We sell motion parts from a catalogue to builders of small automation machines.
They keep asking for a ready-built linear module: one straight, motor-driven carriage axis that bolts into a machine.

1. Stroke 550 mm. Length over everything, with motor, at most 920 mm.
2. Load face at most 85 mm above the machine bed, with nothing standing higher. Width at most 175 mm with sensors. The bed has a gap 80 mm wide down its middle, open at the drive end and 100 mm deep.
3. Carry 60 kg level, its centre of mass up to 100 mm above the load face, at 0.9 m/s. Withstand 1,075 N along the travel, either way.
4. Return to a point within 0.03 mm.
5. Customers add their own 400 W servo, its transmission and guards: 60 mm flange, 50 mm pilot, four M4 on a 70 mm circle, up to 140 mm long with brake, 1.27 N m rated, 3.8 N m peak, 3,000 rpm. Fitting it must need no alignment work. Leave fixings for a guard and a top cover.
6. Bed: two rows of four M6, 108 mm apart at 200 mm pitch; two 6 mm dowels 400 mm apart in the left row, each midway between screws.
7. Customers' tooling: M6 in two rows 123 mm apart, 30 and 60 mm each way from the middle; one 5 mm dowel in the middle of each row.
8. Signal both ends of travel and a home point at 24 V DC through one five-pin M8 connector. A broken limit wire must stop the axis. Sensors must change without soldering.
9. A runaway at full speed and load must not end metal on metal.
10. At most 12 kg without motor.
11. Dry indoor use, 10 to 40 °C. Greasing without dismantling.
12. 1,000 a year, at a middle price: cost matters, but not above accuracy.

We have milling, turning, sawing, sheet metal and assembly in house, and regular suppliers for castings, extrusions, mouldings, grinding, heat treatment, plating, bearings and cables.

The designer's answer:

**What the loads come to**

1. The worst case for the guides in normal running is peak thrust on a high load. With the screw 33 mm above the bed and the load's centre at 177 mm, 1,075 N × 144 mm = 155 N m. Four guide blocks 82 mm apart take it: 155 / (2 × 0.082) = 944 N each, plus 147 N of payload, about 1.1 kN.

**Turning 3.8 N m into 1,075 N**

2. I choose a ball screw. A toothed-belt axis with a 38 mm pulley would need 1,075 × 0.019 = 20 N m, five times the motor's peak, and so a gearbox.
3. The screw is 16 mm with a 20 mm lead. At 0.9 m/s it turns at 2,700 rpm; a 10 mm lead would need 5,400 rpm, beyond the motor. At 90% efficiency, 2π × 3.8 × 0.9 / 0.02 gives about 1,075 N peak, and 1.27 N m gives 360 N lasting.
4. Whirling settles the end bearings. With a 13.6 mm root and 745 mm between bearings, two simple supports put the critical speed near 2,970 rpm, too close. One clamped end raises it to about 4,600 rpm in theory.
5. The clamped end is a matched pair of 7001 angular contact bearings, back to back. The far end is a 6200 whose outer ring slides. For 30 °C of warming the screw grows 732 × 0.0000115 × 30 = 0.25 mm and the aluminium base twice as much, so the ring slides 0.25 mm; it has 1 mm of room.

**Keeping the load face low**

6. The screw lies between two 15 mm profile rails on 80 mm centres. Under the guides it would stack 7.5 floor + 40 over the nut's flats + 28 guide + 8 deck = 83.5 mm, which leaves 1.5 of the 85 allowed for every clearance. Side by side, the load face comes to 77 mm.
7. The carriage is a trough with two raised wings as load faces. A top cover can run between them at 64 mm, above the 60 mm middle deck.
8. The blocks are rated 11.4 kN, ten times that load. A crash, with an estimated 4 kN on the bumpers 125 mm below the load's centre, gives 4,000 × 125 / 164 + 147 = 3.2 kN each. Their middles stay between the rails' end screws from bumper to bumper.

**Where the motor goes**

9. In line, the module would be 767 mm to its far end, plus about 50 for a coupling housing and 140 for the motor: 957 mm, too long. I fold the motor under the base, into the gap in the bed, and drive the screw by a short belt. The length is then 820 mm over the guard posts.
10. Equal 40-tooth, 3 mm pitch pulleys 78 mm apart take a belt of 2 × 78 + 120 = 276 mm. The motor slides 7 mm in slots: 2 mm to tighten and 5 mm to slip the belt on. A tapped plate with a pulling tab takes the four motor screws. The fitter pulls it with a spring balance and tightens; the shafts need no aligning. The motor's pulley, as wide as the screw's, must also stand in line with it: the flanges leave the belt only 17 − 15 = 2 mm. A loose 3 mm gauge in the box sees to that. It is a fork 40 mm high, which slides in from the side between the tips of the motor screws, 45.5 mm apart, and lies on the tapped plate round the motor's shaft. The plate's face is 18 + 4 = 22 mm ahead of the base, so a pulley pushed on against the gauge begins at 25 mm, as the screw's does. The fitter clamps it and draws the gauge out, before the module goes on the bed.
11. I allow 260 N of belt pull, 35.5 mm ahead of the bearing pair's middle: 9.2 N m. One bearing would tilt under it; the pair's load centres stand 19.5 mm apart and carry it as a couple.
12. The pulley sits on a keyless locking bush rated 25 N m, so the 10 mm shaft end stays plain.

**A base that is also the datum**

13. The base is an aluminium extrusion, 135 × 755 mm. It weighs 2,100 mm² × 755 × 2.7 g/cm³ = 4.3 kg; in steel the same section would be 12.5 kg, over the limit for the whole module. Milled from solid, it would start as a 12 kg billet.
14. Rail seats, shoulders and the supports' dowel holes are cut in one set-up on a faced underside, so screw and rails come out parallel without adjusting. Only the right blocks bear on the carriage's shoulder; the left have 0.5 mm of room and follow their rail.
15. The nut's body is piloted in the carriage, so it needs no setting either.

**Ends of travel**

16. There are 571 mm between bumpers, which leaves 10.5 mm at each end of the stroke. A limit switch trips 2 mm past the stroke and 8.5 mm before the bumper. Each bumper can be crushed 8.6 mm before the carriage meets its screw head.
17. Three slotted photo sensors sit in the right wall's T-slot, and one steel flag serves all. The limits conduct while their beam is clear, so a broken lead reads as a trip. Sensors plug into one bought splitter cable. Nothing electric moves. The far lead lies in a groove in the wall.

**Making, at 1,000 a year**

- Base and carriage: 6063-T6 extrusions, sawn, milled, anodised. The volume pays for two dies.
- End plate, fixed housing, far support: 6061-T6, milled. The support's bore is cut in one set-up with its feet, the housing's with its shoulder and front face.
- Bearing retainer and collar: C45, turned, blackened.
- Tension plate: 4 mm stainless steel 304, laser-cut, bent, tapped.
- Pulley gauge, loose in the box: 3 mm stainless steel 304, laser-cut.
- Sensor flag and brackets: DC01 sheet, laser-cut, bent, zinc plated. Lead clamps: laser-cut acetal.
- End cap in ABS and bumpers in TPU: moulded, with draft.
- Bought: rails and blocks, ball screw with machined ends, bearings, lock nut, pulley, bush, posts, sensors, cable, grease nipples.

**Order of assembly**

1. Press dowels into the base and slide in the slot nuts.
2. Screw each rail down against its shoulder; run the blocks on.
3. Fit the carriage, right blocks first, then the fixed housing.
4. Pass the screw, with nut and floating bearing, in from the far end. Tighten the nut while that end is open.
5. Wind the screw back one turn, place the far support, and wind the bearing into it.
6. Fit the bearing pair, retainer, collar and lock nut. The nut closes the inner rings and sets the preload.
7. Fit bumpers, end plate, pulley, posts and end cap. Clamp the pulley with its inner face 7 mm ahead of the end plate, which is 25 mm ahead of the base.
8. Fit the flag, connector and cable. Lay the far lead before the sensor brackets and clamps, because its plug can't pass behind them.

**Check against the brief**

- Stroke and length: stroke met, 550 mm; length 820 mm without the guard's own thickness, to be checked against the 920 once the longer bumpers are sized.
- Room: met; load face 77 of 85 mm, with the end plate below it at 74; width 157.5 of 175 mm; in the bed's gap 77 of 80 mm wide over the fillets at the tongue's root and, with the motor at its lowest, 82 of 100 mm deep.
- 60 kg and 1,075 N: blocks (1.1 of 11.4 kN) and screw (1.1 of 5.4 kN) hold by calculation; the bearing pair, under thrust and belt pull together, is to be tested.
- 0.9 m/s: 2,700 rpm against a calculated 4,600; the pair clamps less than perfectly, so whirl is to be tested, and on the screw as lengthened for the bumpers: 100 mm more would leave 4,600 × (745 / 845)² = about 3,580.
- Repeatability 0.03 mm: to be tested. Each 0.1 mm of belt-tooth play costs 0.1 / 120 × 20 = 0.017 mm. The nut's axial play comes on top, and the order sets no limit for it yet: one must be agreed with the supplier, or a preloaded nut taken.
- Motor fitting: open until the gauge is in the model. With a motor pulley as wide as the screw's, the shafts need no aligning, and the gauge is to stop the pulley in line, 22 + 3 = 25 mm ahead of the base. Guard and cover fixings: met, with four M4 posts and four M3 holes.
- Bed and tooling patterns: met; bed rows 2 × 54 = 108 mm apart at 200 mm pitch, dowels 545 − 145 = 400 mm apart; tooling rows 2 × 61.5 = 123 mm apart, M6 at 30 and 60 mm, a dowel hole in the middle of each.
- Signals: met; two supply and three signal wires fill the five pins, at 24 V and 45 mA for three sensors. A broken limit wire reads as a trip, on which the customer's controller must stop the axis. Sensors unplug.
- Runaway: missed. Payload and carriage hold 0.5 × 62 × 0.9² = 25 J. A pair of bumpers takes an estimated 9 to 18 J, and the motor at most 9 J between switch and bumper. With full braking and the lower bumper figure that makes 18 J, a safe stop from about 0.75 m/s, and from rather less once the energy of the turning screw, pulleys and motor is counted. Longer bumpers must take all this energy and the push of a motor not yet cut off, 1,075 N × 8.6 mm = 9 J even over the present crush; their size has to be worked out and tested. They lengthen base, rails and screw, with 920 − 820 = 100 mm free, less the guard.
- Mass: about 10.6 kg by estimate: base 4.3, rails 2.1, screw and nut 1.4, carriage with blocks 1.5, all else 1.3. For the bumpers, 100 mm more of base, rails and screw would add 0.57 + 0.29 + 0.15 = 1 kg, which makes 11.6 before the bumpers' own gain, so the lengthened module is to be weighed against the 12.
- Greasing: missed with the cover on, to be tested without it. Every nipple faces out at an end of the carriage, but those of the blocks stand only 6 mm above the rails, and all lie under the customer's cover once it is fitted. Nipples on the wings, outside the cover, must feed nut and blocks through channels, still to be worked out.
- Environment: met for dry indoor use, and for 10 to 40 °C, over which the far bearing slides 0.25 of its 1 mm. There is no sealing strip, and the cover is the customer's.
- Price: not costed; parts and work have to be priced at 1,000 a year.

The screw runs back under load, so upright use would need a brake on the screw itself: a motor's brake holds nothing once the belt breaks. Until it has one, we must sell the module for level use only.

I haven't drawn these changes, or the pulley gauge, into the model below. The bumpers, gauge, grease channels, nut play and costing hold up its release; the screw brake doesn't.

design.py (build123d, millimetres) builds the pieces and their assembly, and ends with product, the parts list, where each made piece names the folder of its shop programs. Its other words: bodies: what moves as one, the first standing still; joins: how the copies of a body hold; joints: a tree, each at 0 in the pose drawn; stops: copies that meet at the end of a range; couples: gears, screws, belts and cables; cables: drawn only; order: each copy with the way it comes from, and how far; show: about six seconds of the product at work; stands: false if it is held, hung or bolted down; mounted: what a wall, door or bench holds; carries: the load of its use; yearly: how many are made in a year; spec: the ratings, loads, sizes and flows of such a product; aside: pushed off its place meanwhile; tools: tool points with their payload; unit: two parts of one bought reducer or screw; tolerances: datums, sizes and fits that matter, by piece. Part 1 of 2:

FILE: design.py
"""Semi-enclosed ball screw linear module, 135 mm body, 550 mm stroke, for a motor folded under the base."""
import math

from build123d import *


# Threads: pitch, tap drill, clearance hole and counterbore
PITCH = {3: 0.5, 4: 0.7, 5: 0.8, 6: 1.0}
CORE = {3: 2.5, 4: 3.3, 5: 4.2, 6: 5.0}
CLEAR = {3: 3.4, 4: 4.5, 5: 5.5, 6: 6.6}
SINK = {3: 6, 4: 8, 5: 10, 6: 11}
LEAD_IN = 0.5
DOWEL_D, DOWEL_L, DOWEL_IN = 4, 10, 6  # ISO 8734, pressed into the base
DOWEL_PRESS, DOWEL_SLIP, DOWEL_DEEP = 3.97, 4.02, 6  # reamed tight in the base, free in the piece that comes off
DOWEL_SLOT = 1  # the second dowel of a pair sits in a slot, so their distance needn't match

# Base: x across, y from the drive end, z from the underside
HALF_W, BASE_L, WALL_Z = 67.5, 755, 44
WALL_X, BEAD_X, BEAD_Z, WALL_EDGE = 60.5, 60, 37, 1.5
FLOOR_Z, FLOOR_X, SHOULDER_X, SHOULDER_Z = 7.5, 22, 27, 21.5
SEAT_Z, SEAT_X, LEDGE_Z = 19, 48, 18.5
VOID_X, VOID_Z, VOID_R = (28, 47), (3.5, 9), 2
SLOT_Z, SLOT_MOUTH, SLOT_LIP, SLOT_W, SLOT_DEEP = 27, 3.4, 2, 5.8, 4.6  # T-slot for DIN 562 M3 nuts
GROOVE_Z, GROOVE_W, GROOVE_DEEP = 10, 3.2, 3.3
MOUNT_X, MOUNT_Y, MOUNT_PITCH, MOUNT_ROWS, MOUNT_SINK = 54, 45, 200, 4, 6.5  # for ISO 4762 M6
MOUNT_PIN_D, MOUNT_PIN_Y = 6, (145, 545)  # H7
END_SCREWS = [(s * x, z) for x, z in ((63.5, 40), (60.5, 9)) for s in (-1, 1)]
END_THREAD = 8
END_DOWELS, END_DOWEL_DEEP = [(-52, 9), (52, 9)], 8
AXIS_Z = 33

# Size 15 profile rails and blocks, ISO 12090
RAIL_X, RAIL_W, RAIL_H, RAIL_WAIST = 40, 15, 15, 11
RAIL_Y, RAIL_L, RAIL_PITCH, RAIL_HOLES = 370, 738, 60, 12
RAIL_END = (RAIL_L - (RAIL_HOLES - 1) * RAIL_PITCH) / 2  # from each end to its first hole
RAIL_SINK_D, RAIL_SINK = 7.5, 5.3
BLOCK_W, BLOCK_H, BLOCK_GAP, BLOCK_STEEL, BLOCK_L = 34, 28, 4.3, 39.4, 61.4
BLOCK_HOLES, BLOCK_THREAD, BLOCK_PITCH, NIPPLE_Z = 26, 5, 82, 21
RETURN_SCREWS, RETURN_L = [(-12.5, 11), (12.5, 11)], (BLOCK_L - BLOCK_STEEL) / 2

# Carriage: y from its middle
CARRIAGE_Y, CARRIAGE_L = 331.5, 145
UNDER_Z, BLOCK_Z, LOW_DECK_Z, DECK_Z, WING_Z = 45.5, SEAT_Z + BLOCK_H, 55, 60, 77
DECK_X, WING_X, BLOCK_SCREW_Z = 32, 55.5, 51
BOSS_X, BOSS_Z, BOSS_CORNER = 21, 13, 7
RECESS_X, RECESS_L, RECESS_R = 22, 59, 6.5
FLOAT = 0.5  # the left blocks stand off their shoulder and follow their rail
FLANGE_ROOM_D, NUT_THREAD = 50, 12  # the nut's flange lies flush with the far end, and the bumpers bear on both
SPARE_BUMPERS = [(-10, 51), (10, 51)]
LOAD_X, LOAD_Y, LOAD_THREAD = 61.5, (-60, -30, 30, 60), 12
LOAD_PIN_D, LOAD_PIN_DEEP = 5, 8
FLAG_HOLE_Y, FLAG_HOLE_Z, FLAG_THREAD = 25, 57, 5

# Ball screw 16 x 20, right-handed, with a flanged nut
SCREW_D, LEAD, BALL_D, TRACK_DEEP = 16, 20, 3.2, 1.2
NUT_D, NUT_L, NUT_FLANGE_D, NUT_FLANGE_T, NUT_FLATS, NUT_PCD = 28, 57, 48, 10, 40, 38
NIPPLE_AF, NIPPLE_H, NIPPLE_L, PORT_DEEP = 7, 3.5, 6, 7.5  # funnel nipple DIN 3405 A M6, lower than the flange's screw heads
JOURNAL_D, THREAD_L, DRIVE_D, DRIVE_L, TAIL_D, TAIL_L = 12, 11, 10, 20, 10, 12
TAIL_GRIP = 0.01  # k6 under the floating bearing
CLIP_GROOVE_D, CLIP_GROOVE_W, CLIP_T = 9.6, 1.1, 1  # DIN 471

# End plate: y = 0 on the base's end
PLATE_T, PLATE_WALL, CROWN_T, PLATE_SINK = 18, 8, 5, 5
CROWN_Z, CROWN_X, CROWN_SIDE_Z, CROWN_R, PLATE_R = 74, 55, 65, 4, 1.5
TONGUE_X, TONGUE_Z, TONGUE_ROOT_R = 35, -78, 3.5
NOTCH_W, NOTCH_DEEP = 7, 6.5
CHEEK_X, SILL_Z, SILL_CORNER, HOLLOW_R = 56, 6, 15, 8
COVER_Z, COVER_X, COVER_Y, COVER_THREAD = 64, 20, -6.5, 6  # ledges and M3 holes for the top cover
BRIDGE_X, BRIDGE_Y, BRIDGE_H, BRIDGE_R = 25, -3, 8, 2
BRIDGE_THREAD = BRIDGE_H + 2  # the cover's holes run through the bridge and the root of the pads under it
PAD_X, PAD_Y, PAD_Z, PAD_ROOT_R = (24, 38), -6, 45, 6.5  # seats of the near bumpers
PULLEY_HOLE_D = 44
STANDOFFS = [(x, z) for z in (56, -2) for x in (-28, 28)]
STANDOFF_M, STANDOFF_L, STANDOFF_AF, STANDOFF_STUD = 4, 35, 6, 6  # for the belt guard
MOTOR_Z, MOTOR_WINDOW, MOTOR_SQUARE = -45, 50.5, 49.5  # 60 mm servo flange: pilot 50, four M4 on a 70 circle
MOTOR_MIDDLE_Z, MOTOR_TRAVEL = -43.5, 7
MOTOR_SCREW_L = 25  # all four pass a motor flange up to 13 thick and the tongue, and take the tension plate's whole thread
FRONT_Y, BACK_Y = -PLATE_T, PLATE_WALL - PLATE_T

# Tension plate
TENSION_T, TENSION_R, TENSION_X, TENSION_TOP, TENSION_BOTTOM, TENSION_GAP, TENSION_GAP_Z = 4, 4, 30, -14, -80, 43, -65  # a web wide enough to lie across the die
TAB_W, TAB_L, TAB_HOLE_D, TAB_HOLE_AT, TAB_RELIEF = 20, 26, 4, 20, 4
TAB_ROOT_Z = TENSION_BOTTOM + TENSION_T + TENSION_R
BED_Z = -TENSION_BOTTOM

# Fixed bearing: a matched pair of 7001, back to back and ring on ring, so that it carries the moment of the belt's pull.
# The lock nut closes the inner rings and so gives the ground-in preload; the retainer clamps the outer rings.
PAIR_D, PAIR_W, PAIR_INNER, PAIR_OUTER, PAIR_Y = 28, 8, 17.2, 22.8, -7.5
HOUSING_FRONT = BACK_Y + 0.5  # clear of the end plate
SHOULDER_Y = PAIR_Y + 2 * PAIR_W
HOUSING_X, HOUSING_TOP, HOUSING_Y, HOUSING_SEAT_Z, ABUTMENT_D = 20, 52, 11.5, 7, 23.5
FOOT_Y, FOOT_Z, FOOT_SINK = 47, 18, 5.5
FOOT_SCREWS = [(x, y) for y in (18, 40) for x in (-13.5, 13.5)]
FOOT_DOWELS = [(0, 6), (0, 42)]
FOOT_SEAT_X, FOOT_SEAT_Y, FOOT_SEAT_R = 21, FOOT_Y + 6, 6.5
RETAINER_D, RETAINER_T, RETAINER_PCD, RETAINER_BORE = 43, 4, 36, 18
RETAINER_GAP = 1  # the flange stays off the housing even with both rings 0.25 narrow
SPIGOT_D, SPIGOT_RELIEF, RETAINER_THREAD = 27.95, 1, 9
SPIGOT_L = PAIR_Y - HOUSING_FRONT + RETAINER_GAP
COLLAR_D, COLLAR_BORE, COLLAR_L, COLLAR_EDGE = 17, 12.05, 8, 0.3
LOCK_NUT_AF, LOCK_NUT_D, LOCK_NUT_L, LOCK_PAD_T = 19, 23, 8, 1

# Pulley, HTD 3M for a 15 mm belt, on a keyless locking bush
PULLEY_Y, TEETH, PULLEY_OD, TOOTH_DEEP, TOOTH_GAP, PULLEY_FACE = -25, 40, 37.44, 1.28, 1.9, 17
FLANGE_D, FLANGE_T, FLANGE_BORE, PULLEY_MOUTH, PULLEY_MOUTH_L = 42, 1.5, 30.5, 28, 8
PULLEY_L = PULLEY_FACE + 2 * FLANGE_T
BUSH_D, BUSH_L, BUSH_CONE, BUSH_NECK, BUSH_SLIT = 23, 11, (11.5, 13.5), 2, 1
BUSH_HEAD_D, BUSH_HEAD_T, BUSH_PCD, BUSH_SCREWS = 25.5, 3.5, 18, 6
BUSH_GRIP = 0.02  # what the drawn-up cones press into shaft and pulley
BUSH_TOP = BUSH_L + BUSH_NECK + BUSH_HEAD_T

# Far support with a 6200 bearing: y from its inner face
SUPPORT_T, SUPPORT_X, SUPPORT_FOOT_X, SUPPORT_FOOT_Z, SUPPORT_R = 15, 30, 48, 31.5, 5.5
KEEL_X, KEEL_Z, SUPPORT_SCREW_X = 16, 12, 42
SUPPORT_SCREW_Y = 5.5  # M6, ahead of the middle, against the tipping moment of the bumpers
SUPPORT_DOWEL_X = 33
SUPPORT_Y = BASE_L - SUPPORT_T
TAIL_BEARING_D, TAIL_BEARING_W, TAIL_INNER, TAIL_OUTER, TAIL_Y = 30, 9, 16, 24, SUPPORT_Y + 1

# Bumpers: each can be crushed by half its length before any metal meets, and the blocks then still stand whole on their rails
BUMPER_D, BUMPER_L, BUMPER_FLOOR, BUMPER_SINK_D, BUMPER_THREAD = 12, 15, 4, 6.2, 5
FAR_BUMPERS = [(-13, 57), (13, 57)]
NEAR_BUMPERS = [(-31, 52), (31, 52)]

# Travel of the carriage between its bumpers
NEAR_END = PAD_Y + BUMPER_L + CARRIAGE_L / 2 - CARRIAGE_Y
FAR_END = SUPPORT_Y - BUMPER_L - CARRIAGE_L / 2 - CARRIAGE_Y
STROKE, PAYLOAD_KG = 550, 60
STROKE_FROM, STROKE_TO = (NEAR_END + FAR_END - STROKE) / 2, (NEAR_END + FAR_END + STROKE) / 2
PEAK_TORQUE, PEAK_THRUST, BELT_PULL = 3.8, 1075, 260  # N m, N and N with a 400 W servo on a 1:1 belt

# End cap
CAP_L, CAP_WALL, CAP_EDGE, DRAFT = 12, 2.5, 2.5, 1.5
CAP_POCKET_W, CAP_FILLET = 7.5, 0.8  # screw pockets and inside corners

# Sensors on the right wall: x from the wall's face
SHEET_T, SHEET_R, SHEET_CORNER = 2, 2, 2
SENSOR_X, SENSOR_W, SENSOR_T, SENSOR_H, SENSOR_GAP, SENSOR_FOOT = 11, 13.4, 6, 12, 6, 2
SENSOR_HOLES, SENSOR_HOLE_Y, LEAD_D = 7, 7.5, 2.7
PLUG_W, PLUG_H, PLUG_L, PLUG_IN, PLUG_PITCH, PLUG_PIN_D = 7.4, 4, 9, 5, 2, 0.6  # three poles, keyed and latching
PLUG_WALL, PLUG_PLAY, PLUG_KEY, PLUG_BARB, PLUG_BARB_W = 0.7, 0.05, 1.2, 0.45, 2.5
PLUG_Z = PLUG_H / 2 + PLUG_PLAY + PLUG_WALL
BRACKET_W, BRACKET_Y, BRACKET_TOP, BRACKET_HOLES, SHELF_Z, SHELF_X = 20, 3, 32, 10, 5, 19
FLAG_T, FLAG_H, FLAG_END, FLAG_STEP_Z, VANE_Y, VANE_Z = 1, 10, 6, 47, (15, 45), 12.5
LIMIT_PAST, HOME_BEFORE = 2, 50  # a limit trips just past the stroke, and home well before the near one
NEAR_LIMIT_Y, FAR_LIMIT_Y = CARRIAGE_Y + STROKE_FROM - LIMIT_PAST + VANE_Y[0], CARRIAGE_Y + STROKE_TO + LIMIT_PAST + VANE_Y[1]
SENSOR_Y = (NEAR_LIMIT_Y, NEAR_LIMIT_Y + HOME_BEFORE, FAR_LIMIT_Y)
SOCKET_X, SOCKET_Y, SOCKET_Z, SOCKET_D, SOCKET_HOLE_D, SOCKET_EAR_R = 14, 30, 10, 11, 11.2, 8.5  # M8 round connector
SOCKET_FACE, SOCKET_TAIL, SOCKET_FLATS, SOCKET_LEG, SOCKET_SCREW_Y = 5.5, 8, 9, 26, 16
NOSE_D, NOSE_L, NOSE_BORE, SOCKET_PIN_D = 8, 7, 5.6, 0.8  # takes the machine's M8 cordset
BOOT_D, BOOT_END_D, BOOT_FROM, BOOT_CONE, BOOT_TO, BOOT_GRIP = 13, 9, 2.5, 17, 26, 8  # the splitter, moulded on the connector and its three leads
CLAMP_Y, CLAMP_W, CLAMP_BOTTOM = (310, 490), 10, 5
SLOT_NUT_AF, SLOT_NUT_T = 5.5, 1.8  # DIN 562

UP = (Align.CENTER, Align.CENTER, Align.MIN)
DOWN = (Align.CENTER, Align.CENTER, Align.MAX)
TO_FAR, TO_NEAR, TO_RIGHT, TO_LEFT, TO_FLOOR = Rot(-90, 0, 0), Rot(90, 0, 0), Rot(0, 90, 0), Rot(0, -90, 0), Rot(180, 0, 0)
PLUG_SEAT = Pos(0, -SENSOR_T / 2, PLUG_Z) * TO_NEAR


def on_circle(diameter, count=4, start=45):
    turns = [math.radians(start + 360 * k / count) for k in range(count)]
    return [(diameter / 2 * math.cos(a), diameter / 2 * math.sin(a)) for a in turns]


RAIL_SCREW_Y = [RAIL_Y + (k - (RAIL_HOLES - 1) / 2) * RAIL_PITCH for k in range(RAIL_HOLES)]
RAIL_SCREWS = [(s * RAIL_X, y) for s in (-1, 1) for y in RAIL_SCREW_Y]
MOUNT_HOLES = [(s * MOUNT_X, MOUNT_Y + k * MOUNT_PITCH) for s in (-1, 1) for k in range(MOUNT_ROWS)]
MOUNT_PINS = [(-MOUNT_X, y) for y in MOUNT_PIN_Y]
BLOCKS = [(s * RAIL_X, e * BLOCK_PITCH / 2) for s in (-1, 1) for e in (-1, 1)]
BLOCK_TAPS = [(u * BLOCK_HOLES / 2, v * BLOCK_HOLES / 2) for u in (-1, 1) for v in (-1, 1)]
BLOCK_SCREWS = [(x + u, y + v) for x, y in BLOCKS for u, v in BLOCK_TAPS]
LOAD_HOLES = [(s * LOAD_X, y) for s in (-1, 1) for y in LOAD_Y]
LOAD_PINS = [(s * LOAD_X, 0) for s in (-1, 1)]
NUT_SCREWS = [(x, AXIS_Z + z) for x, z in on_circle(NUT_PCD)]
RETAINER_SCREWS = [(x, AXIS_Z + z) for x, z in on_circle(RETAINER_PCD)]
SUPPORT_SCREWS = [(s * SUPPORT_SCREW_X, SUPPORT_SCREW_Y) for s in (-1, 1)]
SUPPORT_DOWELS = [(s * SUPPORT_DOWEL_X, SUPPORT_T / 2) for s in (-1, 1)]
MOTOR_SCREWS = [(s * MOTOR_SQUARE / 2, MOTOR_Z + v * MOTOR_SQUARE / 2) for v in (1, -1) for s in (-1, 1)]
SENSOR_SCREWS = [(SENSOR_X + s * SENSOR_HOLES / 2, SENSOR_HOLE_Y) for s in (-1, 1)]
BRACKET_SCREW_Y = [BRACKET_Y + s * BRACKET_HOLES / 2 for s in (-1, 1)]
SOCKET_SCREWS_Y = [SOCKET_SCREW_Y + s * BRACKET_HOLES / 2 for s in (-1, 1)]
SLOT_SCREW_Y = [SOCKET_Y + v for v in SOCKET_SCREWS_Y] + [y + v for y in SENSOR_Y for v in BRACKET_SCREW_Y] + list(CLAMP_Y)
BUSH_HOLES = on_circle(BUSH_PCD, BUSH_SCREWS, 30)
SOCKET_PINS = on_circle(3.4, 5, 270)
BOOT_LEADS = on_circle(3.6, 3, 90)
PLUG_PINS = [(k * PLUG_PITCH, 0) for k in (-1, 0, 1)]
NUT_Y = CARRIAGE_L / 2 - NUT_FLANGE_T
THREAD_LENGTH = TAIL_Y - SHOULDER_Y
JOURNAL_L = SHOULDER_Y - PULLEY_Y - 1


def across(y):
    """The plane across the module at y: x to the right, z up, its normal toward the drive end."""
    return Plane.XZ.offset(-y)


def drill(places, d, depth):
    with Locations(*places):
        Cylinder(d / 2, depth, align=DOWN, mode=Mode.SUBTRACT)


def drill_depth(size, thread):
    return thread + 3 * PITCH[size]


def tap(places, size, thread):
    """Blind tapped holes: the thread at its major diameter, and the core hole beyond it."""
    drill(places, size, thread)
    drill(places, CORE[size], drill_depth(size, thread))


def lead_in(places, d, size=LEAD_IN):
    with Locations(*places):
        Cone(d / 2, d / 2 + size, size, align=DOWN, mode=Mode.SUBTRACT)


def dowel_slot(place, along, grow=0.0):
    """The slot for the second dowel of a pair; along is its angle in the face."""
    with BuildSketch() as slot:
        with Locations(place):
            SlotCenterToCenter(DOWEL_SLOT, DOWEL_SLIP + 2 * grow, rotation=along)
    return slot.sketch


def dowel_seats(face, places, along):
    """A reamed hole and a slot for a pair of dowels, both with a lead-in; the face's normal points into the piece."""
    mouth = [Location(face) * Pos(*places[0]) * TO_FLOOR]
    drill(mouth, DOWEL_SLIP, DOWEL_DEEP)
    lead_in(mouth, DOWEL_SLIP)
    extrude(face * dowel_slot(places[1], along), amount=DOWEL_DEEP, mode=Mode.SUBTRACT)
    extrude(face * dowel_slot(places[1], along, LEAD_IN), amount=LEAD_IN, taper=45, mode=Mode.SUBTRACT)


def from_above(points, z):
    return [Pos(x, y, z) for x, y in points]


def from_near(points, y):
    return [Pos(x, y, z) * TO_NEAR for x, z in points]


def from_far(points, y):
    return [Pos(x, y, z) * TO_FAR for x, z in points]


def both_sides(half):
    """A closed outline from its right half, which runs from the bottom to the top."""
    return half + [(-p[0], *p[1:]) for p in reversed(half)]


def outline(corners):
    """A face inside corners (x, y) or (x, y, radius)."""
    with BuildSketch() as face:
        Polygon(*[c[:2] for c in corners], align=None)
        for x, y, radius in [c for c in corners if len(c) > 2]:
            fillet(face.vertices().sort_by_distance((x, y, 0))[0], radius)
    return face.sketch


def end_outline(inset=0.0, foot_r=CROWN_R):
    """The crowned outline that the end plate and the end cap share."""
    with BuildSketch() as face:
        with BuildLine():
            Polyline((-CROWN_X, CROWN_SIDE_Z), (-HALF_W, WALL_Z), (-HALF_W, 0), (HALF_W, 0), (HALF_W, WALL_Z), (CROWN_X, CROWN_SIDE_Z))
            ThreePointArc((CROWN_X, CROWN_SIDE_Z), (0, CROWN_Z), (-CROWN_X, CROWN_SIDE_Z))
        make_face()
        if inset:
            offset(amount=-inset, kind=Kind.INTERSECTION)
        fillet(face.vertices().filter_by_position(Axis.Y, SLOT_Z, CROWN_Z), CROWN_R - inset)
        fillet(face.vertices().group_by(Axis.Y)[0], foot_r - inset)
    return face.sketch


def base_section(stock=0.0):
    """The base's extrusion; stock is what the mill takes off the underside, the rail seats and their shoulders."""
    rail = RAIL_X - RAIL_W / 2 + stock
    lip, back, groove = HALF_W - SLOT_LIP, HALF_W - SLOT_DEEP, HALF_W - GROOVE_DEEP
    wall = [(HALF_W - 1 - stock, -stock), (HALF_W, 1),
            (HALF_W, GROOVE_Z - GROOVE_W / 2), (groove, GROOVE_Z - GROOVE_W / 2), (groove, GROOVE_Z + GROOVE_W / 2), (HALF_W, GROOVE_Z + GROOVE_W / 2),
            (HALF_W, SLOT_Z - SLOT_MOUTH / 2), (lip, SLOT_Z - SLOT_MOUTH / 2), (lip, SLOT_Z - SLOT_W / 2), (back, SLOT_Z - SLOT_W / 2),
            (back, SLOT_Z + SLOT_W / 2), (lip, SLOT_Z + SLOT_W / 2), (lip, SLOT_Z + SLOT_MOUTH / 2), (HALF_W, SLOT_Z + SLOT_MOUTH / 2),
            (HALF_W, WALL_Z - WALL_EDGE), (HALF_W - WALL_EDGE, WALL_Z), (BEAD_X + 0.5, WALL_Z), (BEAD_X, WALL_Z - 0.5), (BEAD_X, BEAD_Z),
            (WALL_X, BEAD_Z - 1), (WALL_X, LEDGE_Z), (SEAT_X, LEDGE_Z), (SEAT_X, SEAT_Z + stock)]
    return both_sides(wall + [(rail, SEAT_Z + stock), (rail, SHOULDER_Z), (SHOULDER_X, SHOULDER_Z), (FLOOR_X, FLOOR_Z)])


def base_voids():
    (x0, x1), (z0, z1) = VOID_X, VOID_Z
    return [[(s * x, z, VOID_R) for x, z in ((x0, z0), (x1, z0), (x1, z1), (x0, z1))] for s in (-1, 1)]


def make_base():
    with BuildPart() as base:
        with BuildSketch(across(0)):
            add(outline(base_section()))
            for void in base_voids():
                add(outline(void), mode=Mode.SUBTRACT)
        extrude(amount=-BASE_L)
        with BuildSketch(Plane.XY.offset(HOUSING_SEAT_Z)):  # seat of the fixed housing
            RectangleRounded(2 * FOOT_SEAT_X, 2 * FOOT_SEAT_Y, FOOT_SEAT_R)
        extrude(amount=1, mode=Mode.SUBTRACT)
        with Locations((0, BASE_L, SEAT_Z)):  # the shoulders end before the far support
            Box(2 * RAIL_X, 2 * (SUPPORT_T + 1), SHOULDER_Z, align=UP, mode=Mode.SUBTRACT)
        top_wall = SEAT_Z - VOID_Z[1] + 1
        drill(from_above(RAIL_SCREWS, SEAT_Z), 4, top_wall)
        drill(from_above([(x, SUPPORT_Y + y) for x, y in SUPPORT_SCREWS], SEAT_Z), 6, top_wall)
        drill(from_above([(x, SUPPORT_Y + y) for x, y in SUPPORT_DOWELS], SEAT_Z), DOWEL_PRESS, top_wall)
        drill(from_above(FOOT_SCREWS, HOUSING_SEAT_Z), 5, HOUSING_SEAT_Z)
        drill(from_above(FOOT_DOWELS, HOUSING_SEAT_Z), DOWEL_PRESS, HOUSING_SEAT_Z)
        drill(from_above(MOUNT_HOLES, LEDGE_Z), CLEAR[6], LEDGE_Z)
        drill(from_above(MOUNT_HOLES, LEDGE_Z), SINK[6], MOUNT_SINK)
        drill(from_above(MOUNT_PINS, LEDGE_Z), MOUNT_PIN_D, LEDGE_Z)
        tap(from_near(END_SCREWS, 0) + from_far(END_SCREWS, BASE_L), 3, END_THREAD)
        drill(from_near(END_DOWELS, 0), DOWEL_PRESS, END_DOWEL_DEEP)
        with Locations(*from_near(END_DOWELS, END_DOWEL_DEEP)):  # the drill's point
            Cone(0, DOWEL_PRESS / 2, 0.3 * DOWEL_D, align=DOWN, mode=Mode.SUBTRACT)
    return base.part


def carriage_section(stock=0.0):
    """The carriage's extrusion; stock is what the mill takes off the block seats and the load faces."""
    edge = RAIL_X + BLOCK_W / 2
    boss = [(BOSS_X - BOSS_CORNER, BOSS_Z), (BOSS_X, BOSS_Z + BOSS_CORNER), (BOSS_X, BLOCK_Z - stock)]
    top = [(HALF_W, UNDER_Z), (HALF_W, WING_Z + stock), (WING_X, WING_Z + stock), (WING_X, LOW_DECK_Z), (DECK_X, LOW_DECK_Z), (DECK_X, DECK_Z)]
    right, left = [boss + [(x, BLOCK_Z - stock), (x, UNDER_Z)] + top for x in (edge - stock, edge + FLOAT - stock)]
    return right + [(-x, z) for x, z in reversed(left)]


def make_carriage():
    with BuildPart() as carriage:
        with BuildSketch(across(0)):
            add(outline(carriage_section()))
        extrude(amount=CARRIAGE_L / 2, both=True)
        with BuildSketch():  # recess that passes over the fixed housing
            with Locations((0, -CARRIAGE_L / 2)):
                RectangleRounded(2 * RECESS_X, 2 * RECESS_L, RECESS_R)
        extrude(amount=WING_Z, mode=Mode.SUBTRACT)
        drill(from_far([(0, AXIS_Z)], CARRIAGE_L / 2), FLANGE_ROOM_D, NUT_FLANGE_T)
        drill(from_far([(0, AXIS_Z)], NUT_Y), NUT_D, CARRIAGE_L)  # H7: it pilots the nut's g6 body
        lead_in(from_far([(0, AXIS_Z)], NUT_Y), NUT_D)
        tap(from_far(NUT_SCREWS, NUT_Y), 5, NUT_THREAD)
        tap(from_near(SPARE_BUMPERS, RECESS_L - CARRIAGE_L / 2), 3, BUMPER_THREAD)
        drill(from_above(BLOCK_SCREWS, WING_Z), SINK[4], WING_Z - BLOCK_SCREW_Z)
        drill(from_above(BLOCK_SCREWS, BLOCK_SCREW_Z), CLEAR[4], BLOCK_SCREW_Z - BLOCK_Z)
        tap(from_above(LOAD_HOLES, WING_Z), 6, LOAD_THREAD)
        drill(from_above(LOAD_PINS, WING_Z), LOAD_PIN_D, LOAD_PIN_DEEP)
        sides = ((-HALF_W, TO_LEFT), (HALF_W, TO_RIGHT))
        tap([Pos(x, s * FLAG_HOLE_Y, FLAG_HOLE_Z) * way for x, way in sides for s in (-1, 1)], 3, FLAG_THREAD)
    return carriage.part


def plate_hollow():
    """The room behind the end plate's wall, between its cheeks."""
    return both_sides([(CHEEK_X - SILL_CORNER, SILL_Z, HOLLOW_R), (CHEEK_X, SILL_Z + SILL_CORNER, HOLLOW_R), (CHEEK_X, CROWN_Z + 10)])


def plate_bridge():
    return both_sides([(BRIDGE_X, COVER_Z - BRIDGE_H, BRIDGE_R), (BRIDGE_X, COVER_Z)])


def plate_pads():
    """The seats of the near bumpers, one at each end of the bridge."""
    inner, outer = PAD_X
    return both_sides([(inner, COVER_Z - BRIDGE_H, PAD_ROOT_R), (inner, PAD_Z, BRIDGE_R), (outer, PAD_Z, BRIDGE_R), (outer, COVER_Z)])


def plate_outline(root_r=TONGUE_ROOT_R):
    with BuildSketch() as face:
        add(end_outline(foot_r=PLATE_R))
        add(outline(both_sides([(TONGUE_X, TONGUE_Z, PLATE_R), (TONGUE_X, SILL_Z)])))
        fillet([face.vertices().sort_by_distance((s * TONGUE_X, 0, 0))[0] for s in (-1, 1)], root_r)
    return face.sketch


def plate_notches():
    """Notches that open the ends of the T-slots."""
    with BuildSketch() as notches:
        with Locations((-HALF_W, SLOT_Z), (HALF_W, SLOT_Z)):
            SlotOverall(2 * NOTCH_DEEP, NOTCH_W)
    return notches.sketch


def motor_window():
    with BuildSketch() as window:
        with Locations((0, MOTOR_MIDDLE_Z)):
            SlotCenterToCenter(MOTOR_TRAVEL, MOTOR_WINDOW, rotation=90)
    return window.sketch


def motor_slots():
    with BuildSketch() as slots:
        with Locations((0, MOTOR_MIDDLE_Z)):
            with GridLocations(MOTOR_SQUARE, MOTOR_SQUARE, 2, 2):
                SlotCenterToCenter(MOTOR_TRAVEL, CLEAR[4], rotation=90)
    return slots.sketch


def make_end_plate():
    with BuildPart() as plate:
        with BuildSketch(across(0)):
            add(plate_outline())
            add(plate_notches(), mode=Mode.SUBTRACT)
        extrude(amount=PLATE_T)
        with BuildSketch(across(0)):  # the hollow back and the motor's face
            add(outline(plate_hollow()))
            Rectangle(2 * HALF_W, -TONGUE_Z, align=(Align.CENTER, Align.MAX))
        extrude(amount=-BACK_Y, mode=Mode.SUBTRACT)
        with BuildSketch(across(BACK_Y)):  # bridge that carries the top cover
            add(outline(plate_bridge()))
        extrude(amount=BACK_Y - BRIDGE_Y)
        with BuildSketch(across(BACK_Y)):
            add(outline(plate_pads()))
        extrude(amount=BACK_Y - PAD_Y)
        with Locations((0, FRONT_Y + CROWN_T, COVER_Z)):  # rebate for the top cover's end
            Box(2 * HALF_W, PLATE_T, CROWN_Z, align=(Align.CENTER, Align.MIN, Align.MIN), mode=Mode.SUBTRACT)
        with BuildSketch(across(BACK_Y)):
            with Locations((0, AXIS_Z)):
                Circle(PULLEY_HOLE_D / 2)
            add(motor_window())
            add(motor_slots())
        extrude(amount=PLATE_WALL, mode=Mode.SUBTRACT)
        drill(from_near(END_SCREWS, FRONT_Y), CLEAR[3], PLATE_T)
        drill(from_near(END_SCREWS, FRONT_Y), SINK[3], PLATE_SINK)
        drill(from_near(STANDOFFS[:2], FRONT_Y), STANDOFF_M, PAD_Y - FRONT_Y)
        drill(from_near(STANDOFFS[2:], FRONT_Y), STANDOFF_M, PLATE_WALL)
        dowel_seats(across(0), END_DOWELS, 0)
        tap(from_far(NEAR_BUMPERS, PAD_Y), 3, BUMPER_THREAD)
        drill(from_above([(-COVER_X, COVER_Y), (COVER_X, COVER_Y)], COVER_Z), 3, BRIDGE_THREAD)
    return plate.part


def make_fixed_housing():
    with BuildPart() as housing:
        with BuildSketch(Plane.YZ):
            Polygon((HOUSING_FRONT, HOUSING_SEAT_Z), (FOOT_Y, HOUSING_SEAT_Z), (FOOT_Y, FOOT_Z), (HOUSING_Y, FOOT_Z), (HOUSING_Y, HOUSING_TOP), (HOUSING_FRONT, HOUSING_TOP), align=None)
        extrude(amount=HOUSING_X, both=True)
        mouth = from_near([(0, AXIS_Z)], HOUSING_FRONT)
        drill(mouth, PAIR_D, SHOULDER_Y - HOUSING_FRONT)  # H7 for the 7001 pair
        drill(mouth, ABUTMENT_D, HOUSING_Y - HOUSING_FRONT)
        lead_in(mouth, PAIR_D)
        tap(from_near(RETAINER_SCREWS, HOUSING_FRONT), 4, RETAINER_THREAD)
        drill(from_above(FOOT_SCREWS, FOOT_Z), CLEAR[5], FOOT_Z)
        drill(from_above(FOOT_SCREWS, FOOT_Z), SINK[5], FOOT_SINK)
        dowel_seats(Plane.XY.offset(HOUSING_SEAT_Z), FOOT_DOWELS, 90)
    return housing.part


def support_outline():
    return both_sides([(KEEL_X, KEEL_Z, PLATE_R), (KEEL_X + SEAT_Z - KEEL_Z, SEAT_Z, SUPPORT_R), (SUPPORT_FOOT_X, SEAT_Z), (SUPPORT_FOOT_X, SUPPORT_FOOT_Z, PLATE_R),
                       (SUPPORT_X, SUPPORT_FOOT_Z, SUPPORT_R), (SUPPORT_X, COVER_Z, PLATE_R)])


def make_far_support():
    with BuildPart() as support:
        with BuildSketch(across(0)):
            add(outline(support_outline()))
        extrude(amount=-SUPPORT_T)
        mouth = from_near([(0, AXIS_Z)], 0)
        drill(mouth, TAIL_BEARING_D, SUPPORT_T)  # H7: the 6200 slides in it
        lead_in(mouth, TAIL_BEARING_D)
        tap(from_near(FAR_BUMPERS, 0), 3, BUMPER_THREAD)
        drill(from_above(SUPPORT_SCREWS, SUPPORT_FOOT_Z), CLEAR[6], SUPPORT_FOOT_Z)
        dowel_seats(Plane.XY.offset(SEAT_Z), SUPPORT_DOWELS, 0)
        tap(from_above([(s * COVER_X, SUPPORT_T / 2) for s in (-1, 1)], COVER_Z), 3, COVER_THREAD)
    return support.part


def make_bearing_retainer():
    with BuildPart() as retainer:
        Cylinder(RETAINER_D / 2, RETAINER_T, align=UP)
        Cylinder(SPIGOT_D / 2, SPIGOT_L, align=DOWN)
        rims = retainer.edges().filter_by(GeomType.CIRCLE).sort_by(Axis.Z)
        chamfer([rims[0], rims[-1]], LEAD_IN)
        Hole(RETAINER_BORE / 2)
        drill([Pos(0, 0, -SPIGOT_L) * TO_FLOOR], ABUTMENT_D, SPIGOT_RELIEF)  # it bears on the outer ring only
        drill(from_above(on_circle(RETAINER_PCD), RETAINER_T), CLEAR[4], RETAINER_T)
    return retainer.part


def make_collar():
    with BuildPart() as collar:
        Cylinder(COLLAR_D / 2, COLLAR_L, align=UP)
        Hole(COLLAR_BORE / 2)
        chamfer(collar.edges().filter_by(GeomType.CIRCLE), COLLAR_EDGE)
    return collar.part


def tension_outline(tab_end=TAB_ROOT_Z):
    """The tension plate's face, with its tab running straight down to tab_end."""
    tab, gap, relief_z = TAB_W / 2, TENSION_GAP / 2, TAB_ROOT_Z + TAB_RELIEF / 2
    tip = (tab, tab_end) if tab_end == TAB_ROOT_Z else (tab, tab_end, SHEET_CORNER)
    return both_sides([tip, (tab, relief_z, 1), (tab + TAB_RELIEF, relief_z, 1), (tab + TAB_RELIEF, TENSION_BOTTOM, 1), (TENSION_X, TENSION_BOTTOM, SHEET_CORNER),
                       (TENSION_X, TENSION_TOP, SHEET_CORNER), (gap, TENSION_TOP, SHEET_CORNER), (gap, TENSION_GAP_Z, gap - 0.5)])


def angle_section(corner, first, second, radius, thickness):
    """The section of a strip with one right-angled bend: its outside corner, and the two ends of its outside face."""
    c, a, b = Vector(*corner), Vector(*first), Vector(*second)
    u, v = (a - c).normalized() * thickness, (b - c).normalized() * thickness
    return outline([(c.X, c.Y, radius + thickness), (a.X, a.Y), ((a + v).X, (a + v).Y), ((c + u + v).X, (c + u + v).Y, radius), ((b + u).X, (b + u).Y), (b.X, b.Y)])


def make_tension_plate():
    with BuildPart() as plate:
        with BuildSketch(across(0)):
            add(outline(tension_outline()))
        extrude(amount=TENSION_T)
        with BuildSketch(Plane.YZ):  # the tab by which the belt is pulled tight
            add(angle_section((0, TENSION_BOTTOM), (0, TAB_ROOT_Z + 1), (-TAB_L, TENSION_BOTTOM), TENSION_R, TENSION_T))
        extrude(amount=TAB_W / 2, both=True)
        fillet(plate.edges().filter_by(Axis.Z).group_by(Axis.Y)[0], SHEET_CORNER)
        drill([Pos(0, -TAB_HOLE_AT, TENSION_BOTTOM + TENSION_T)], TAB_HOLE_D, TENSION_T)
        drill(from_far(MOTOR_SCREWS, 0), 4, TENSION_T)
    return plate.part


def cap_pockets(grow=0.0):
    """The end cap's screw pockets: the upper ones are open to the side, the lower ones to the corner."""
    radius, reach = CAP_POCKET_W / 2 + grow, 10
    with BuildSketch() as pockets:
        for x, z in END_SCREWS:
            drop = reach if z < SLOT_Z else 0
            with Locations((x + math.copysign(reach, x), z - drop)):
                if drop:
                    RectangleRounded(2 * (reach + radius), 2 * (drop + radius), radius)
                else:
                    SlotCenterToCenter(2 * reach, 2 * radius)
    return pockets.sketch


def cap_outside():
    with BuildPart() as pockets:
        with BuildSketch(Plane.XY.offset(CAP_WALL)):
            add(cap_pockets())
        extrude(amount=CAP_L, taper=-DRAFT)
        fillet(pockets.edges().group_by(Axis.Z)[0], CAP_FILLET)
    with BuildPart() as body:
        with BuildSketch():
            add(end_outline())
        extrude(amount=CAP_L, taper=DRAFT)
        chamfer(body.faces().sort_by(Axis.Z)[-1].edges(), CAP_EDGE)
        add(pockets.part, mode=Mode.SUBTRACT)
    return body.part


def cap_room():
    with BuildPart() as room:
        with BuildSketch():
            add(end_outline(CAP_WALL))
            add(cap_pockets(CAP_WALL - 0.5), mode=Mode.SUBTRACT)
            offset(amount=-2 * CAP_FILLET)
            offset(amount=2 * CAP_FILLET)
        extrude(amount=CAP_L - CAP_WALL, taper=DRAFT)
        fillet(room.faces().sort_by(Axis.Z)[-1].edges(), CAP_FILLET)
    return room.part


def make_end_cap():
    with BuildPart() as cap:
        add(cap_outside())
        add(cap_room(), mode=Mode.SUBTRACT)
        drill(from_above(END_SCREWS, CAP_WALL), CLEAR[3], CAP_WALL)
    return cap.part


def make_bumper():
    with BuildPart() as bumper:
        with BuildSketch():
            Circle(BUMPER_D / 2)
        extrude(amount=BUMPER_L, taper=DRAFT)
        fillet(bumper.edges().sort_by(Axis.Z)[-1], 0.8)
        with BuildSketch(Plane.XY.offset(BUMPER_FLOOR)):
            Circle(BUMPER_SINK_D / 2)
        extrude(amount=BUMPER_L, taper=-DRAFT / 2, mode=Mode.SUBTRACT)
        Hole(CLEAR[3] / 2)
    return bumper.part


def make_sensor_bracket():
    under = SHELF_Z - SHEET_T
    with BuildPart() as bracket:
        with BuildSketch(across(BRACKET_Y)):
            add(angle_section((0, under), (0, BRACKET_TOP), (SHELF_X, under), SHEET_R, SHEET_T))
        extrude(amount=BRACKET_W / 2, both=True)
        fillet(bracket.edges().filter_by(Axis.X).group_by(Axis.Z)[-1] + bracket.edges().filter_by(Axis.Z).group_by(Axis.X)[-1], SHEET_CORNER)
        drill([Pos(SHEET_T, y, SLOT_Z) * TO_RIGHT for y in BRACKET_SCREW_Y], CLEAR[3], SHEET_T)
        drill(from_above(SENSOR_SCREWS, SHELF_Z), CLEAR[3], SHEET_T)
    return bracket.part


def socket_leg(start):
    """The socket bracket's leg on the wall, as (y, z), from start on."""
    low, high, ear = SOCKET_Z - SOCKET_EAR_R, SOCKET_Z + SOCKET_EAR_R, SOCKET_SCREW_Y - BRACKET_W / 2
    return [(start, low), (SOCKET_LEG, low, SHEET_CORNER), (SOCKET_LEG, BRACKET_TOP, SHEET_CORNER), (ear, BRACKET_TOP, SHEET_CORNER), (ear, high, 1), (start, high)]


def make_socket_bracket():
    bend = SHEET_R + SHEET_T
    with BuildPart() as bracket:
        with BuildSketch(Plane.XY.offset(SOCKET_Z)):
            add(angle_section((0, 0), (SOCKET_X, 0), (0, bend + 1), SHEET_R, SHEET_T))
        extrude(amount=SOCKET_EAR_R, both=True)
        with BuildSketch(Plane.YZ):
            add(outline(socket_leg(bend)))
        extrude(amount=SHEET_T)
        with Locations(*from_far([(SOCKET_X, SOCKET_Z)], 0)):
            Cylinder(SOCKET_EAR_R, SHEET_T, align=UP)
        drill(from_near([(SOCKET_X, SOCKET_Z)], 0), SOCKET_HOLE_D, SHEET_T)
        drill([Pos(SHEET_T, y, SLOT_Z) * TO_RIGHT for y in SOCKET_SCREWS_Y], CLEAR[3], SHEET_T)
    return bracket.part


def flag_leg(bottom):
    """The sensor flag's leg on the carriage, as (y, z), with its strip running straight down to bottom."""
    low, high, end = FLAG_HOLE_Z - FLAG_H / 2, FLAG_HOLE_Z + FLAG_H / 2, -FLAG_HOLE_Y - FLAG_END
    return [(VANE_Y[1], bottom), (VANE_Y[1], high, SHEET_CORNER), (end, high, SHEET_CORNER), (end, low, SHEET_CORNER), (VANE_Y[0], low, 1), (VANE_Y[0], bottom)]


def make_sensor_flag():
    vane, step, t = SENSOR_X + FLAG_T / 2, FLAG_STEP_Z, FLAG_T
    with BuildPart() as flag:
        with BuildSketch(across(VANE_Y[0])):
            add(outline([(0, FLAG_HOLE_Z), (0, step - t, 2 * t), (vane - t, step - t, t), (vane - t, VANE_Z), (vane, VANE_Z), (vane, step, 2 * t), (t, step, t), (t, FLAG_HOLE_Z)]))
        extrude(amount=VANE_Y[0] - VANE_Y[1])
        fillet(flag.edges().filter_by(Axis.X).group_by(Axis.Z)[0], SHEET_CORNER)
        with BuildSketch(Plane.YZ):
            add(outline(flag_leg(step + t)))
        extrude(amount=t)
        drill([Pos(t, s * FLAG_HOLE_Y, FLAG_HOLE_Z) * TO_RIGHT for s in (-1, 1)], CLEAR[3], t)
    return flag.part


def clamp_outline():
    return both_sides([(CLAMP_W / 2, CLAMP_BOTTOM, SHEET_CORNER), (CLAMP_W / 2, BRACKET_TOP, SHEET_CORNER)])


def make_lead_clamp():
    with BuildPart() as clamp:
        with BuildSketch(Plane.YZ):
            add(outline(clamp_outline()))
        extrude(amount=SHEET_T)
        drill([Pos(SHEET_T, 0, SLOT_Z) * TO_RIGHT], CLEAR[3], SHEET_T)
    return clamp.part


# Bought parts

def ring(bore, outside, width, edge=0.0):
    with BuildPart() as part:
        Cylinder(outside / 2, width, align=UP)
        Hole(bore / 2)
        if edge:
            chamfer(part.edges().filter_by(GeomType.CIRCLE), edge)
    return part.part


def make_screw_shaft():
    with BuildPart() as track:
        with BuildLine():
            turn = Helix(LEAD, LEAD, SCREW_D / 2 + BALL_D / 2 - TRACK_DEEP)
        with BuildSketch(Plane(origin=turn @ 0, z_dir=turn % 0)):
            Circle(BALL_D / 2)
        sweep(is_frenet=True)
    with BuildPart() as shaft:
        Cylinder(SCREW_D / 2, THREAD_LENGTH, align=UP, rotation=(0, 0, 90))
        chamfer(shaft.edges().filter_by(GeomType.CIRCLE), LEAD_IN)
        turns = int(THREAD_LENGTH // LEAD)
        with Locations(*[(0, 0, (THREAD_LENGTH - turns * LEAD) / 2 + k * LEAD) for k in range(turns)]):
            add(track.part, mode=Mode.SUBTRACT)
        Cylinder(JOURNAL_D / 2, JOURNAL_L, align=DOWN)
        Cylinder(DRIVE_D / 2, JOURNAL_L + DRIVE_L, align=DOWN)
        with Locations((0, 0, THREAD_LENGTH)):
            Cylinder((TAIL_D + TAIL_GRIP) / 2, TAIL_L, align=UP)
        ends = shaft.edges().filter_by(GeomType.CIRCLE).sort_by(Axis.Z)
        chamfer([ends[0], ends[-1]], LEAD_IN)
        with Locations((0, 0, THREAD_LENGTH + TAIL_BEARING_W)):
            add(ring(CLIP_GROOVE_D, SCREW_D, CLIP_GROOVE_W), mode=Mode.SUBTRACT)
    return shaft.part


def make_ball_nut():  # the flange seats at z = 0
    with BuildPart() as nut:
        Cylinder(NUT_FLANGE_D / 2, NUT_FLANGE_T, align=UP)
        Box(NUT_FLATS, NUT_FLANGE_D, NUT_FLANGE_T, align=UP, mode=Mode.INTERSECT)
        Cylinder(NUT_D / 2 - 0.01, NUT_L - NUT_FLANGE_T, align=DOWN)  # g6
        chamfer(nut.edges().sort_by(Axis.Z)[0], 0.8)
        Hole(SCREW_D / 2 + 0.2)
        drill(from_above(on_circle(NUT_PCD), NUT_FLANGE_T), CLEAR[5], NUT_FLANGE_T)
        drill([Pos(0, -NUT_PCD / 2, NUT_FLANGE_T)], 6, PORT_DEEP)  # grease port
    return nut.part


def make_nut_wiper():
    return ring(SCREW_D + 0.2, NUT_D - 1, 3)


def make_nut_nipple():  # DIN 3405 A M6, for a grease gun's pointed nozzle
    with BuildPart() as nipple:
        with BuildSketch():
            RegularPolygon(NIPPLE_AF / 2, 6, major_radius=False)
        extrude(amount=NIPPLE_H)
        Cylinder(3, NIPPLE_L, align=DOWN)
        lead_in([Pos(0, 0, NIPPLE_H)], 2, 1.8)
        Hole(1)
    return nipple.part


def make_block_nipple():  # M4
    with BuildPart() as nipple:
        Cylinder(2, 4, align=DOWN)
        with BuildSketch():
            RegularPolygon(2.5, 6, major_radius=False)
        extrude(amount=1.8)
        with BuildSketch(Plane.XZ):
            Polygon((0, 0), (1.7, 0), (1.7, 3.3), (2.25, 3.9), (2.25, 4.5), (1.1, 6), (0, 6), align=None)
        revolve(axis=Axis.Z)
        drill([Pos(0, 0, 6)], 1.4, 0.6)
    return nipple.part


def rail_section(play=0.0):
    w, n, h = RAIL_W / 2 + play, RAIL_WAIST / 2 + play, RAIL_H
    return outline(both_sides([(w, -play), (w, 0.45 * h), (n, 0.58 * h), (n, 0.68 * h), (w, 0.8 * h), (w, 0.95 * h + play), (w - 0.05 * h, h + play)]))


def make_rail():
    with BuildPart() as rail:
        with BuildSketch(across(0)):
            add(rail_section())
        extrude(amount=RAIL_L / 2, both=True)
        holes = from_above([(0, y - RAIL_Y) for y in RAIL_SCREW_Y], RAIL_H)
        drill(holes, CLEAR[4], RAIL_H)
        drill(holes, RAIL_SINK_D, RAIL_SINK)
    return rail.part


def make_guide_block():
    with BuildPart() as block:
        with BuildSketch(across(0)) as section:
            with Locations((0, BLOCK_GAP)):
                Rectangle(BLOCK_W, BLOCK_H - BLOCK_GAP, align=(Align.CENTER, Align.MIN))
            chamfer(section.vertices().group_by(Axis.Y)[-1], LEAD_IN)
            add(rail_section(0.05), mode=Mode.SUBTRACT)
        extrude(amount=BLOCK_STEEL / 2, both=True)
        drill(from_above(BLOCK_TAPS, BLOCK_H), 4, BLOCK_THREAD)
        drill(from_near(RETURN_SCREWS, -BLOCK_STEEL / 2) + from_far(RETURN_SCREWS, BLOCK_STEEL / 2), 2, 4.5)
    return block.part


def make_block_end_cap():
    """Ball return cap and end seal; y = 0 on the block's steel."""
    with BuildPart() as cap:
        for start, end, inset in ((0, RETURN_L - 2, 0.5), (RETURN_L - 2, RETURN_L, 1)):
            with BuildSketch(across(start)):
                add(outline(both_sides([(BLOCK_W / 2 - inset, BLOCK_GAP), (BLOCK_W / 2 - inset, BLOCK_H - 2 * inset, 2)])))
                add(rail_section(0.15), mode=Mode.SUBTRACT)
            extrude(amount=start - end)
        drill(from_far([(0, NIPPLE_Z)], RETURN_L), 4, 5)
        drill(from_far(RETURN_SCREWS, RETURN_L), 2.2, RETURN_L)
        drill(from_far(RETURN_SCREWS, RETURN_L), 4.2, 2)
    return cap.part


def make_pair_inner_ring():
    return ring(JOURNAL_D, PAIR_INNER, PAIR_W, 0.3)


def outer_ring(inner, bore, outside, width):
    with BuildPart() as part:
        add(ring(bore, outside, width, 0.3))
        with Locations((0, 0, 0.4)):
            add(ring(inner + 0.1, bore + 1, width - 0.8))
    return part.part


def make_pair_outer_ring():
    return outer_ring(PAIR_INNER, PAIR_OUTER, PAIR_D, PAIR_W)


def make_tail_inner_ring():
    return ring(TAIL_D, TAIL_INNER, TAIL_BEARING_W, 0.3)


def make_tail_outer_ring():
    return outer_ring(TAIL_INNER, TAIL_OUTER, TAIL_BEARING_D, TAIL_BEARING_W)


def make_circlip():
    r = CLIP_GROOVE_D / 2
    with BuildPart() as clip:
        with BuildSketch():
            with Locations((0, 0.4)):
                Circle(r + 1.4)
            with Locations((0, -r - 1)):
                RectangleRounded(8.4, 3.6, 1)
                with GridLocations(5.4, 1, 2, 1):
                    Circle(0.7, mode=Mode.SUBTRACT)
            Circle(r, mode=Mode.SUBTRACT)
            Rectangle(2.4, 3 * r, align=(Align.CENTER, Align.MAX), mode=Mode.SUBTRACT)
        extrude(amount=CLIP_T)
    return clip.part


def make_lock_nut():
    with BuildPart() as nut:
        Cylinder(LOCK_NUT_D / 2, LOCK_NUT_L, align=UP)
        chamfer(nut.edges().filter_by(GeomType.CIRCLE), 1)
        Box(LOCK_NUT_AF, LOCK_NUT_AF, LOCK_NUT_L, align=UP, rotation=(0, 0, 45), mode=Mode.INTERSECT)
        Hole(JOURNAL_D / 2)
        drill([Pos(0, LOCK_NUT_D / 2, LOCK_NUT_L / 2) * TO_FAR], 4, LOCK_NUT_D / 2)
    return nut.part


def make_lock_pad():
    with BuildPart() as pad:
        Cylinder(1.6, LOCK_PAD_T, align=UP)
    return pad.part


def make_lock_set_screw():
    with BuildPart() as screw:
        Cylinder(2, 4, align=DOWN)
        chamfer(screw.edges().filter_by(GeomType.CIRCLE), 0.4)
        with BuildSketch():
            RegularPolygon(1, 6, major_radius=False)
        extrude(amount=-2, mode=Mode.SUBTRACT)
    return screw.part


def make_pulley():
    with BuildPart() as pulley:
        with BuildSketch(Plane.XY.offset(FLANGE_T)):
            Circle(PULLEY_OD / 2)
            with PolarLocations(PULLEY_OD / 2, TEETH):
                SlotOverall(2 * TOOTH_DEEP, TOOTH_GAP, mode=Mode.SUBTRACT)
        extrude(amount=PULLEY_FACE)
        Cylinder(FLANGE_BORE / 2, PULLEY_L, align=UP)
        Hole(BUSH_D / 2)
        drill([Pos(0, 0, PULLEY_L)], PULLEY_MOUTH, PULLEY_MOUTH_L)
    return pulley.part


def make_pulley_flange():
    return ring(FLANGE_BORE, FLANGE_D, FLANGE_T)


def bush_slit():
    Box(BUSH_HEAD_D, BUSH_SLIT, PULLEY_L, align=(Align.MIN, Align.CENTER, Align.MIN), mode=Mode.SUBTRACT)


def make_bush_outer_cone():
    with BuildPart() as cone:
        Cylinder((BUSH_D + BUSH_GRIP) / 2, BUSH_L, align=UP)
        chamfer(cone.edges().sort_by(Axis.Z)[0], LEAD_IN)
        Cone(BUSH_CONE[0] / 2, BUSH_CONE[1] / 2, BUSH_L, align=UP, mode=Mode.SUBTRACT)
        drill(from_above(BUSH_HOLES, BUSH_L), 3, BUSH_L)
        bush_slit()
    return cone.part

def make_bush_inner_cone():
    bore = (DRIVE_D - BUSH_GRIP) / 2
    with BuildPart() as cone:
        with BuildSketch(Plane.XZ):
            Polygon((bore, 0), (BUSH_CONE[0] / 2, 0), (BUSH_CONE[1] / 2, BUSH_L), (BUSH_CONE[1] / 2, BUSH_L + BUSH_NECK), (BUSH_HEAD_D / 2, BUSH_L + BUSH_NECK),
                    (BUSH_HEAD_D / 2, BUSH_TOP), (bore, BUSH_TOP), align=None)
        revolve(axis=Axis.Z)
        drill(from_above(BUSH_HOLES, BUSH_TOP), CLEAR[3], BUSH_HEAD_T)
        bush_slit()
    return cone.part


def make_standoff():
    with BuildPart() as standoff:
        Cylinder(0.59 * STANDOFF_AF, STANDOFF_L, align=UP)
        chamfer(standoff.edges().filter_by(GeomType.CIRCLE), 0.4)
        with BuildSketch():
            RegularPolygon(STANDOFF_AF / 2, 6, major_radius=False)
        extrude(amount=STANDOFF_L, mode=Mode.INTERSECT)
        Cylinder(STANDOFF_M / 2, STANDOFF_STUD, align=DOWN)
        chamfer(standoff.edges().sort_by(Axis.Z)[0], 0.3)
        drill([Pos(0, 0, STANDOFF_L)], STANDOFF_M, STANDOFF_STUD)
    return standoff.part


def make_photo_sensor():  # the beam crosses the fork at y = 0
    with BuildPart() as sensor:
        Box(SENSOR_W, SENSOR_T, SENSOR_H, align=UP)
        Box(SENSOR_W, SENSOR_HOLE_Y + 3.5, SENSOR_FOOT, align=(Align.CENTER, Align.MIN, Align.MIN))
        with Locations((0, 0, SENSOR_H)):
            Box(SENSOR_GAP, SENSOR_T, SENSOR_H / 2, align=DOWN, mode=Mode.SUBTRACT)
        chamfer(sensor.edges().filter_by(Axis.Y).group_by(Axis.Z)[-1], LEAD_IN)
        drill(from_above([(x - SENSOR_X, y) for x, y in SENSOR_SCREWS], SENSOR_FOOT), CLEAR[3], SENSOR_FOOT)
        with Locations(PLUG_SEAT):  # socket with its pins, keyway and latch window
            Box(PLUG_W + 2 * (PLUG_PLAY + PLUG_WALL), 2 * PLUG_Z, PLUG_IN, align=UP)
            Box(PLUG_W + 2 * PLUG_PLAY, PLUG_H + 2 * PLUG_PLAY, PLUG_IN, align=UP, mode=Mode.SUBTRACT)
            with Locations(*PLUG_PINS):
                Cylinder(PLUG_PIN_D / 2, PLUG_IN - 1, align=UP)
            with Locations((PLUG_W / 2, 0)):
                Box(3 * PLUG_WALL, PLUG_KEY + 2 * PLUG_PLAY, PLUG_IN, align=UP, mode=Mode.SUBTRACT)
            with Locations((0, PLUG_H / 2, PLUG_IN / 2 + PLUG_PLAY)):
                Box(PLUG_BARB_W + 0.5, 3 * PLUG_WALL, 2, align=DOWN, mode=Mode.SUBTRACT)
    return sensor.part


def make_sensor_plug():  # its nose seats at z = 0
    with BuildPart() as plug:
        Box(PLUG_W, PLUG_H, PLUG_L, align=UP)
        chamfer(plug.edges().group_by(Axis.Z)[0], 0.3)
        with Locations((PLUG_W / 2, 0, 0.5)):  # key
            Box(2 * PLUG_WALL, PLUG_KEY, PLUG_L - 0.5, align=UP)
        with BuildSketch(Plane.YZ):  # barb
            Polygon((PLUG_H / 2, 0.8), (PLUG_H / 2 + PLUG_BARB, PLUG_IN / 2 - 0.3), (PLUG_H / 2, PLUG_IN / 2), align=None)
        extrude(amount=PLUG_BARB_W / 2, both=True)
        drill(from_above(PLUG_PINS, PLUG_IN), PLUG_PIN_D, PLUG_IN)
    return plug.part


def socket_tail():
    """The connector's tail, with two flats that key the splitter moulded round it."""
    with BuildSketch() as tail:
        Circle(SOCKET_D / 2)
        Rectangle(SOCKET_FLATS, SOCKET_D, mode=Mode.INTERSECT)
    return tail.sketch


def make_socket_shell():  # the flange seats at z = 0
    with BuildPart() as shell:
        Cylinder(SOCKET_D / 2, SOCKET_FACE, align=UP)
        Cylinder(NOSE_D / 2, SOCKET_FACE + NOSE_L, align=UP)
        chamfer(shell.edges().sort_by(Axis.Z)[-1], 0.4)
        extrude(socket_tail(), amount=-SOCKET_TAIL)
        Cylinder(SOCKET_D / 2 + 1.5, BOOT_FROM, align=DOWN)
        Hole(NOSE_BORE / 2)
        with Locations((0, NOSE_BORE / 2, SOCKET_FACE)):  # the key that lets the cordset on one way only
            Box(0.8, 0.7, NOSE_L - 1, align=UP)
    return shell.part


def make_socket_insert():
    with BuildPart() as insert:
        Cylinder(NOSE_BORE / 2, SOCKET_TAIL, align=DOWN)
        Cylinder(NOSE_BORE / 2, SOCKET_FACE, align=UP)
        with Locations(*SOCKET_PINS):
            Hole(SOCKET_PIN_D / 2)
    return insert.part


def make_socket_contact():
    with BuildPart() as contact:
        with Locations((0, 0, -SOCKET_TAIL)):
            Cylinder(SOCKET_PIN_D / 2, SOCKET_TAIL + SOCKET_FACE + NOSE_L - 1.5, align=UP)
    return contact.part


def make_socket_nut():
    with BuildPart() as nut:
        with BuildSketch():
            RegularPolygon(6.5, 6, major_radius=False)
            Circle(SOCKET_D / 2, mode=Mode.SUBTRACT)
        extrude(amount=2.5)
    return nut.part


def make_socket_boot():
    with BuildPart() as boot:
        with BuildSketch(Plane.XZ):
            Polygon((0, -BOOT_FROM), (0, -BOOT_TO), (BOOT_END_D / 2, -BOOT_TO), (BOOT_D / 2, -BOOT_CONE), (BOOT_D / 2, -BOOT_FROM), align=None)
        revolve(axis=Axis.Z)
        extrude(socket_tail(), amount=-SOCKET_TAIL, mode=Mode.SUBTRACT)
        drill(from_above(BOOT_LEADS, BOOT_GRIP - BOOT_TO), LEAD_D, BOOT_GRIP)
    return boot.part


def make_hex_nut():  # ISO 4032 M3
    with BuildPart() as nut:
        with BuildSketch():
            RegularPolygon(2.75, 6, major_radius=False, rotation=30)
            Circle(1.5, mode=Mode.SUBTRACT)
        extrude(amount=2.4)
    return nut.part


def make_slot_nut():
    with BuildPart() as nut:
        Box(SLOT_NUT_AF, SLOT_NUT_AF, SLOT_NUT_T, align=UP)
        Hole(1.5)
    return nut.part


def make_dowel():
    with BuildPart() as dowel:
        Cylinder(DOWEL_D / 2, DOWEL_L, align=UP)
        chamfer(dowel.edges().filter_by(GeomType.CIRCLE), 0.4)
    return dowel.part
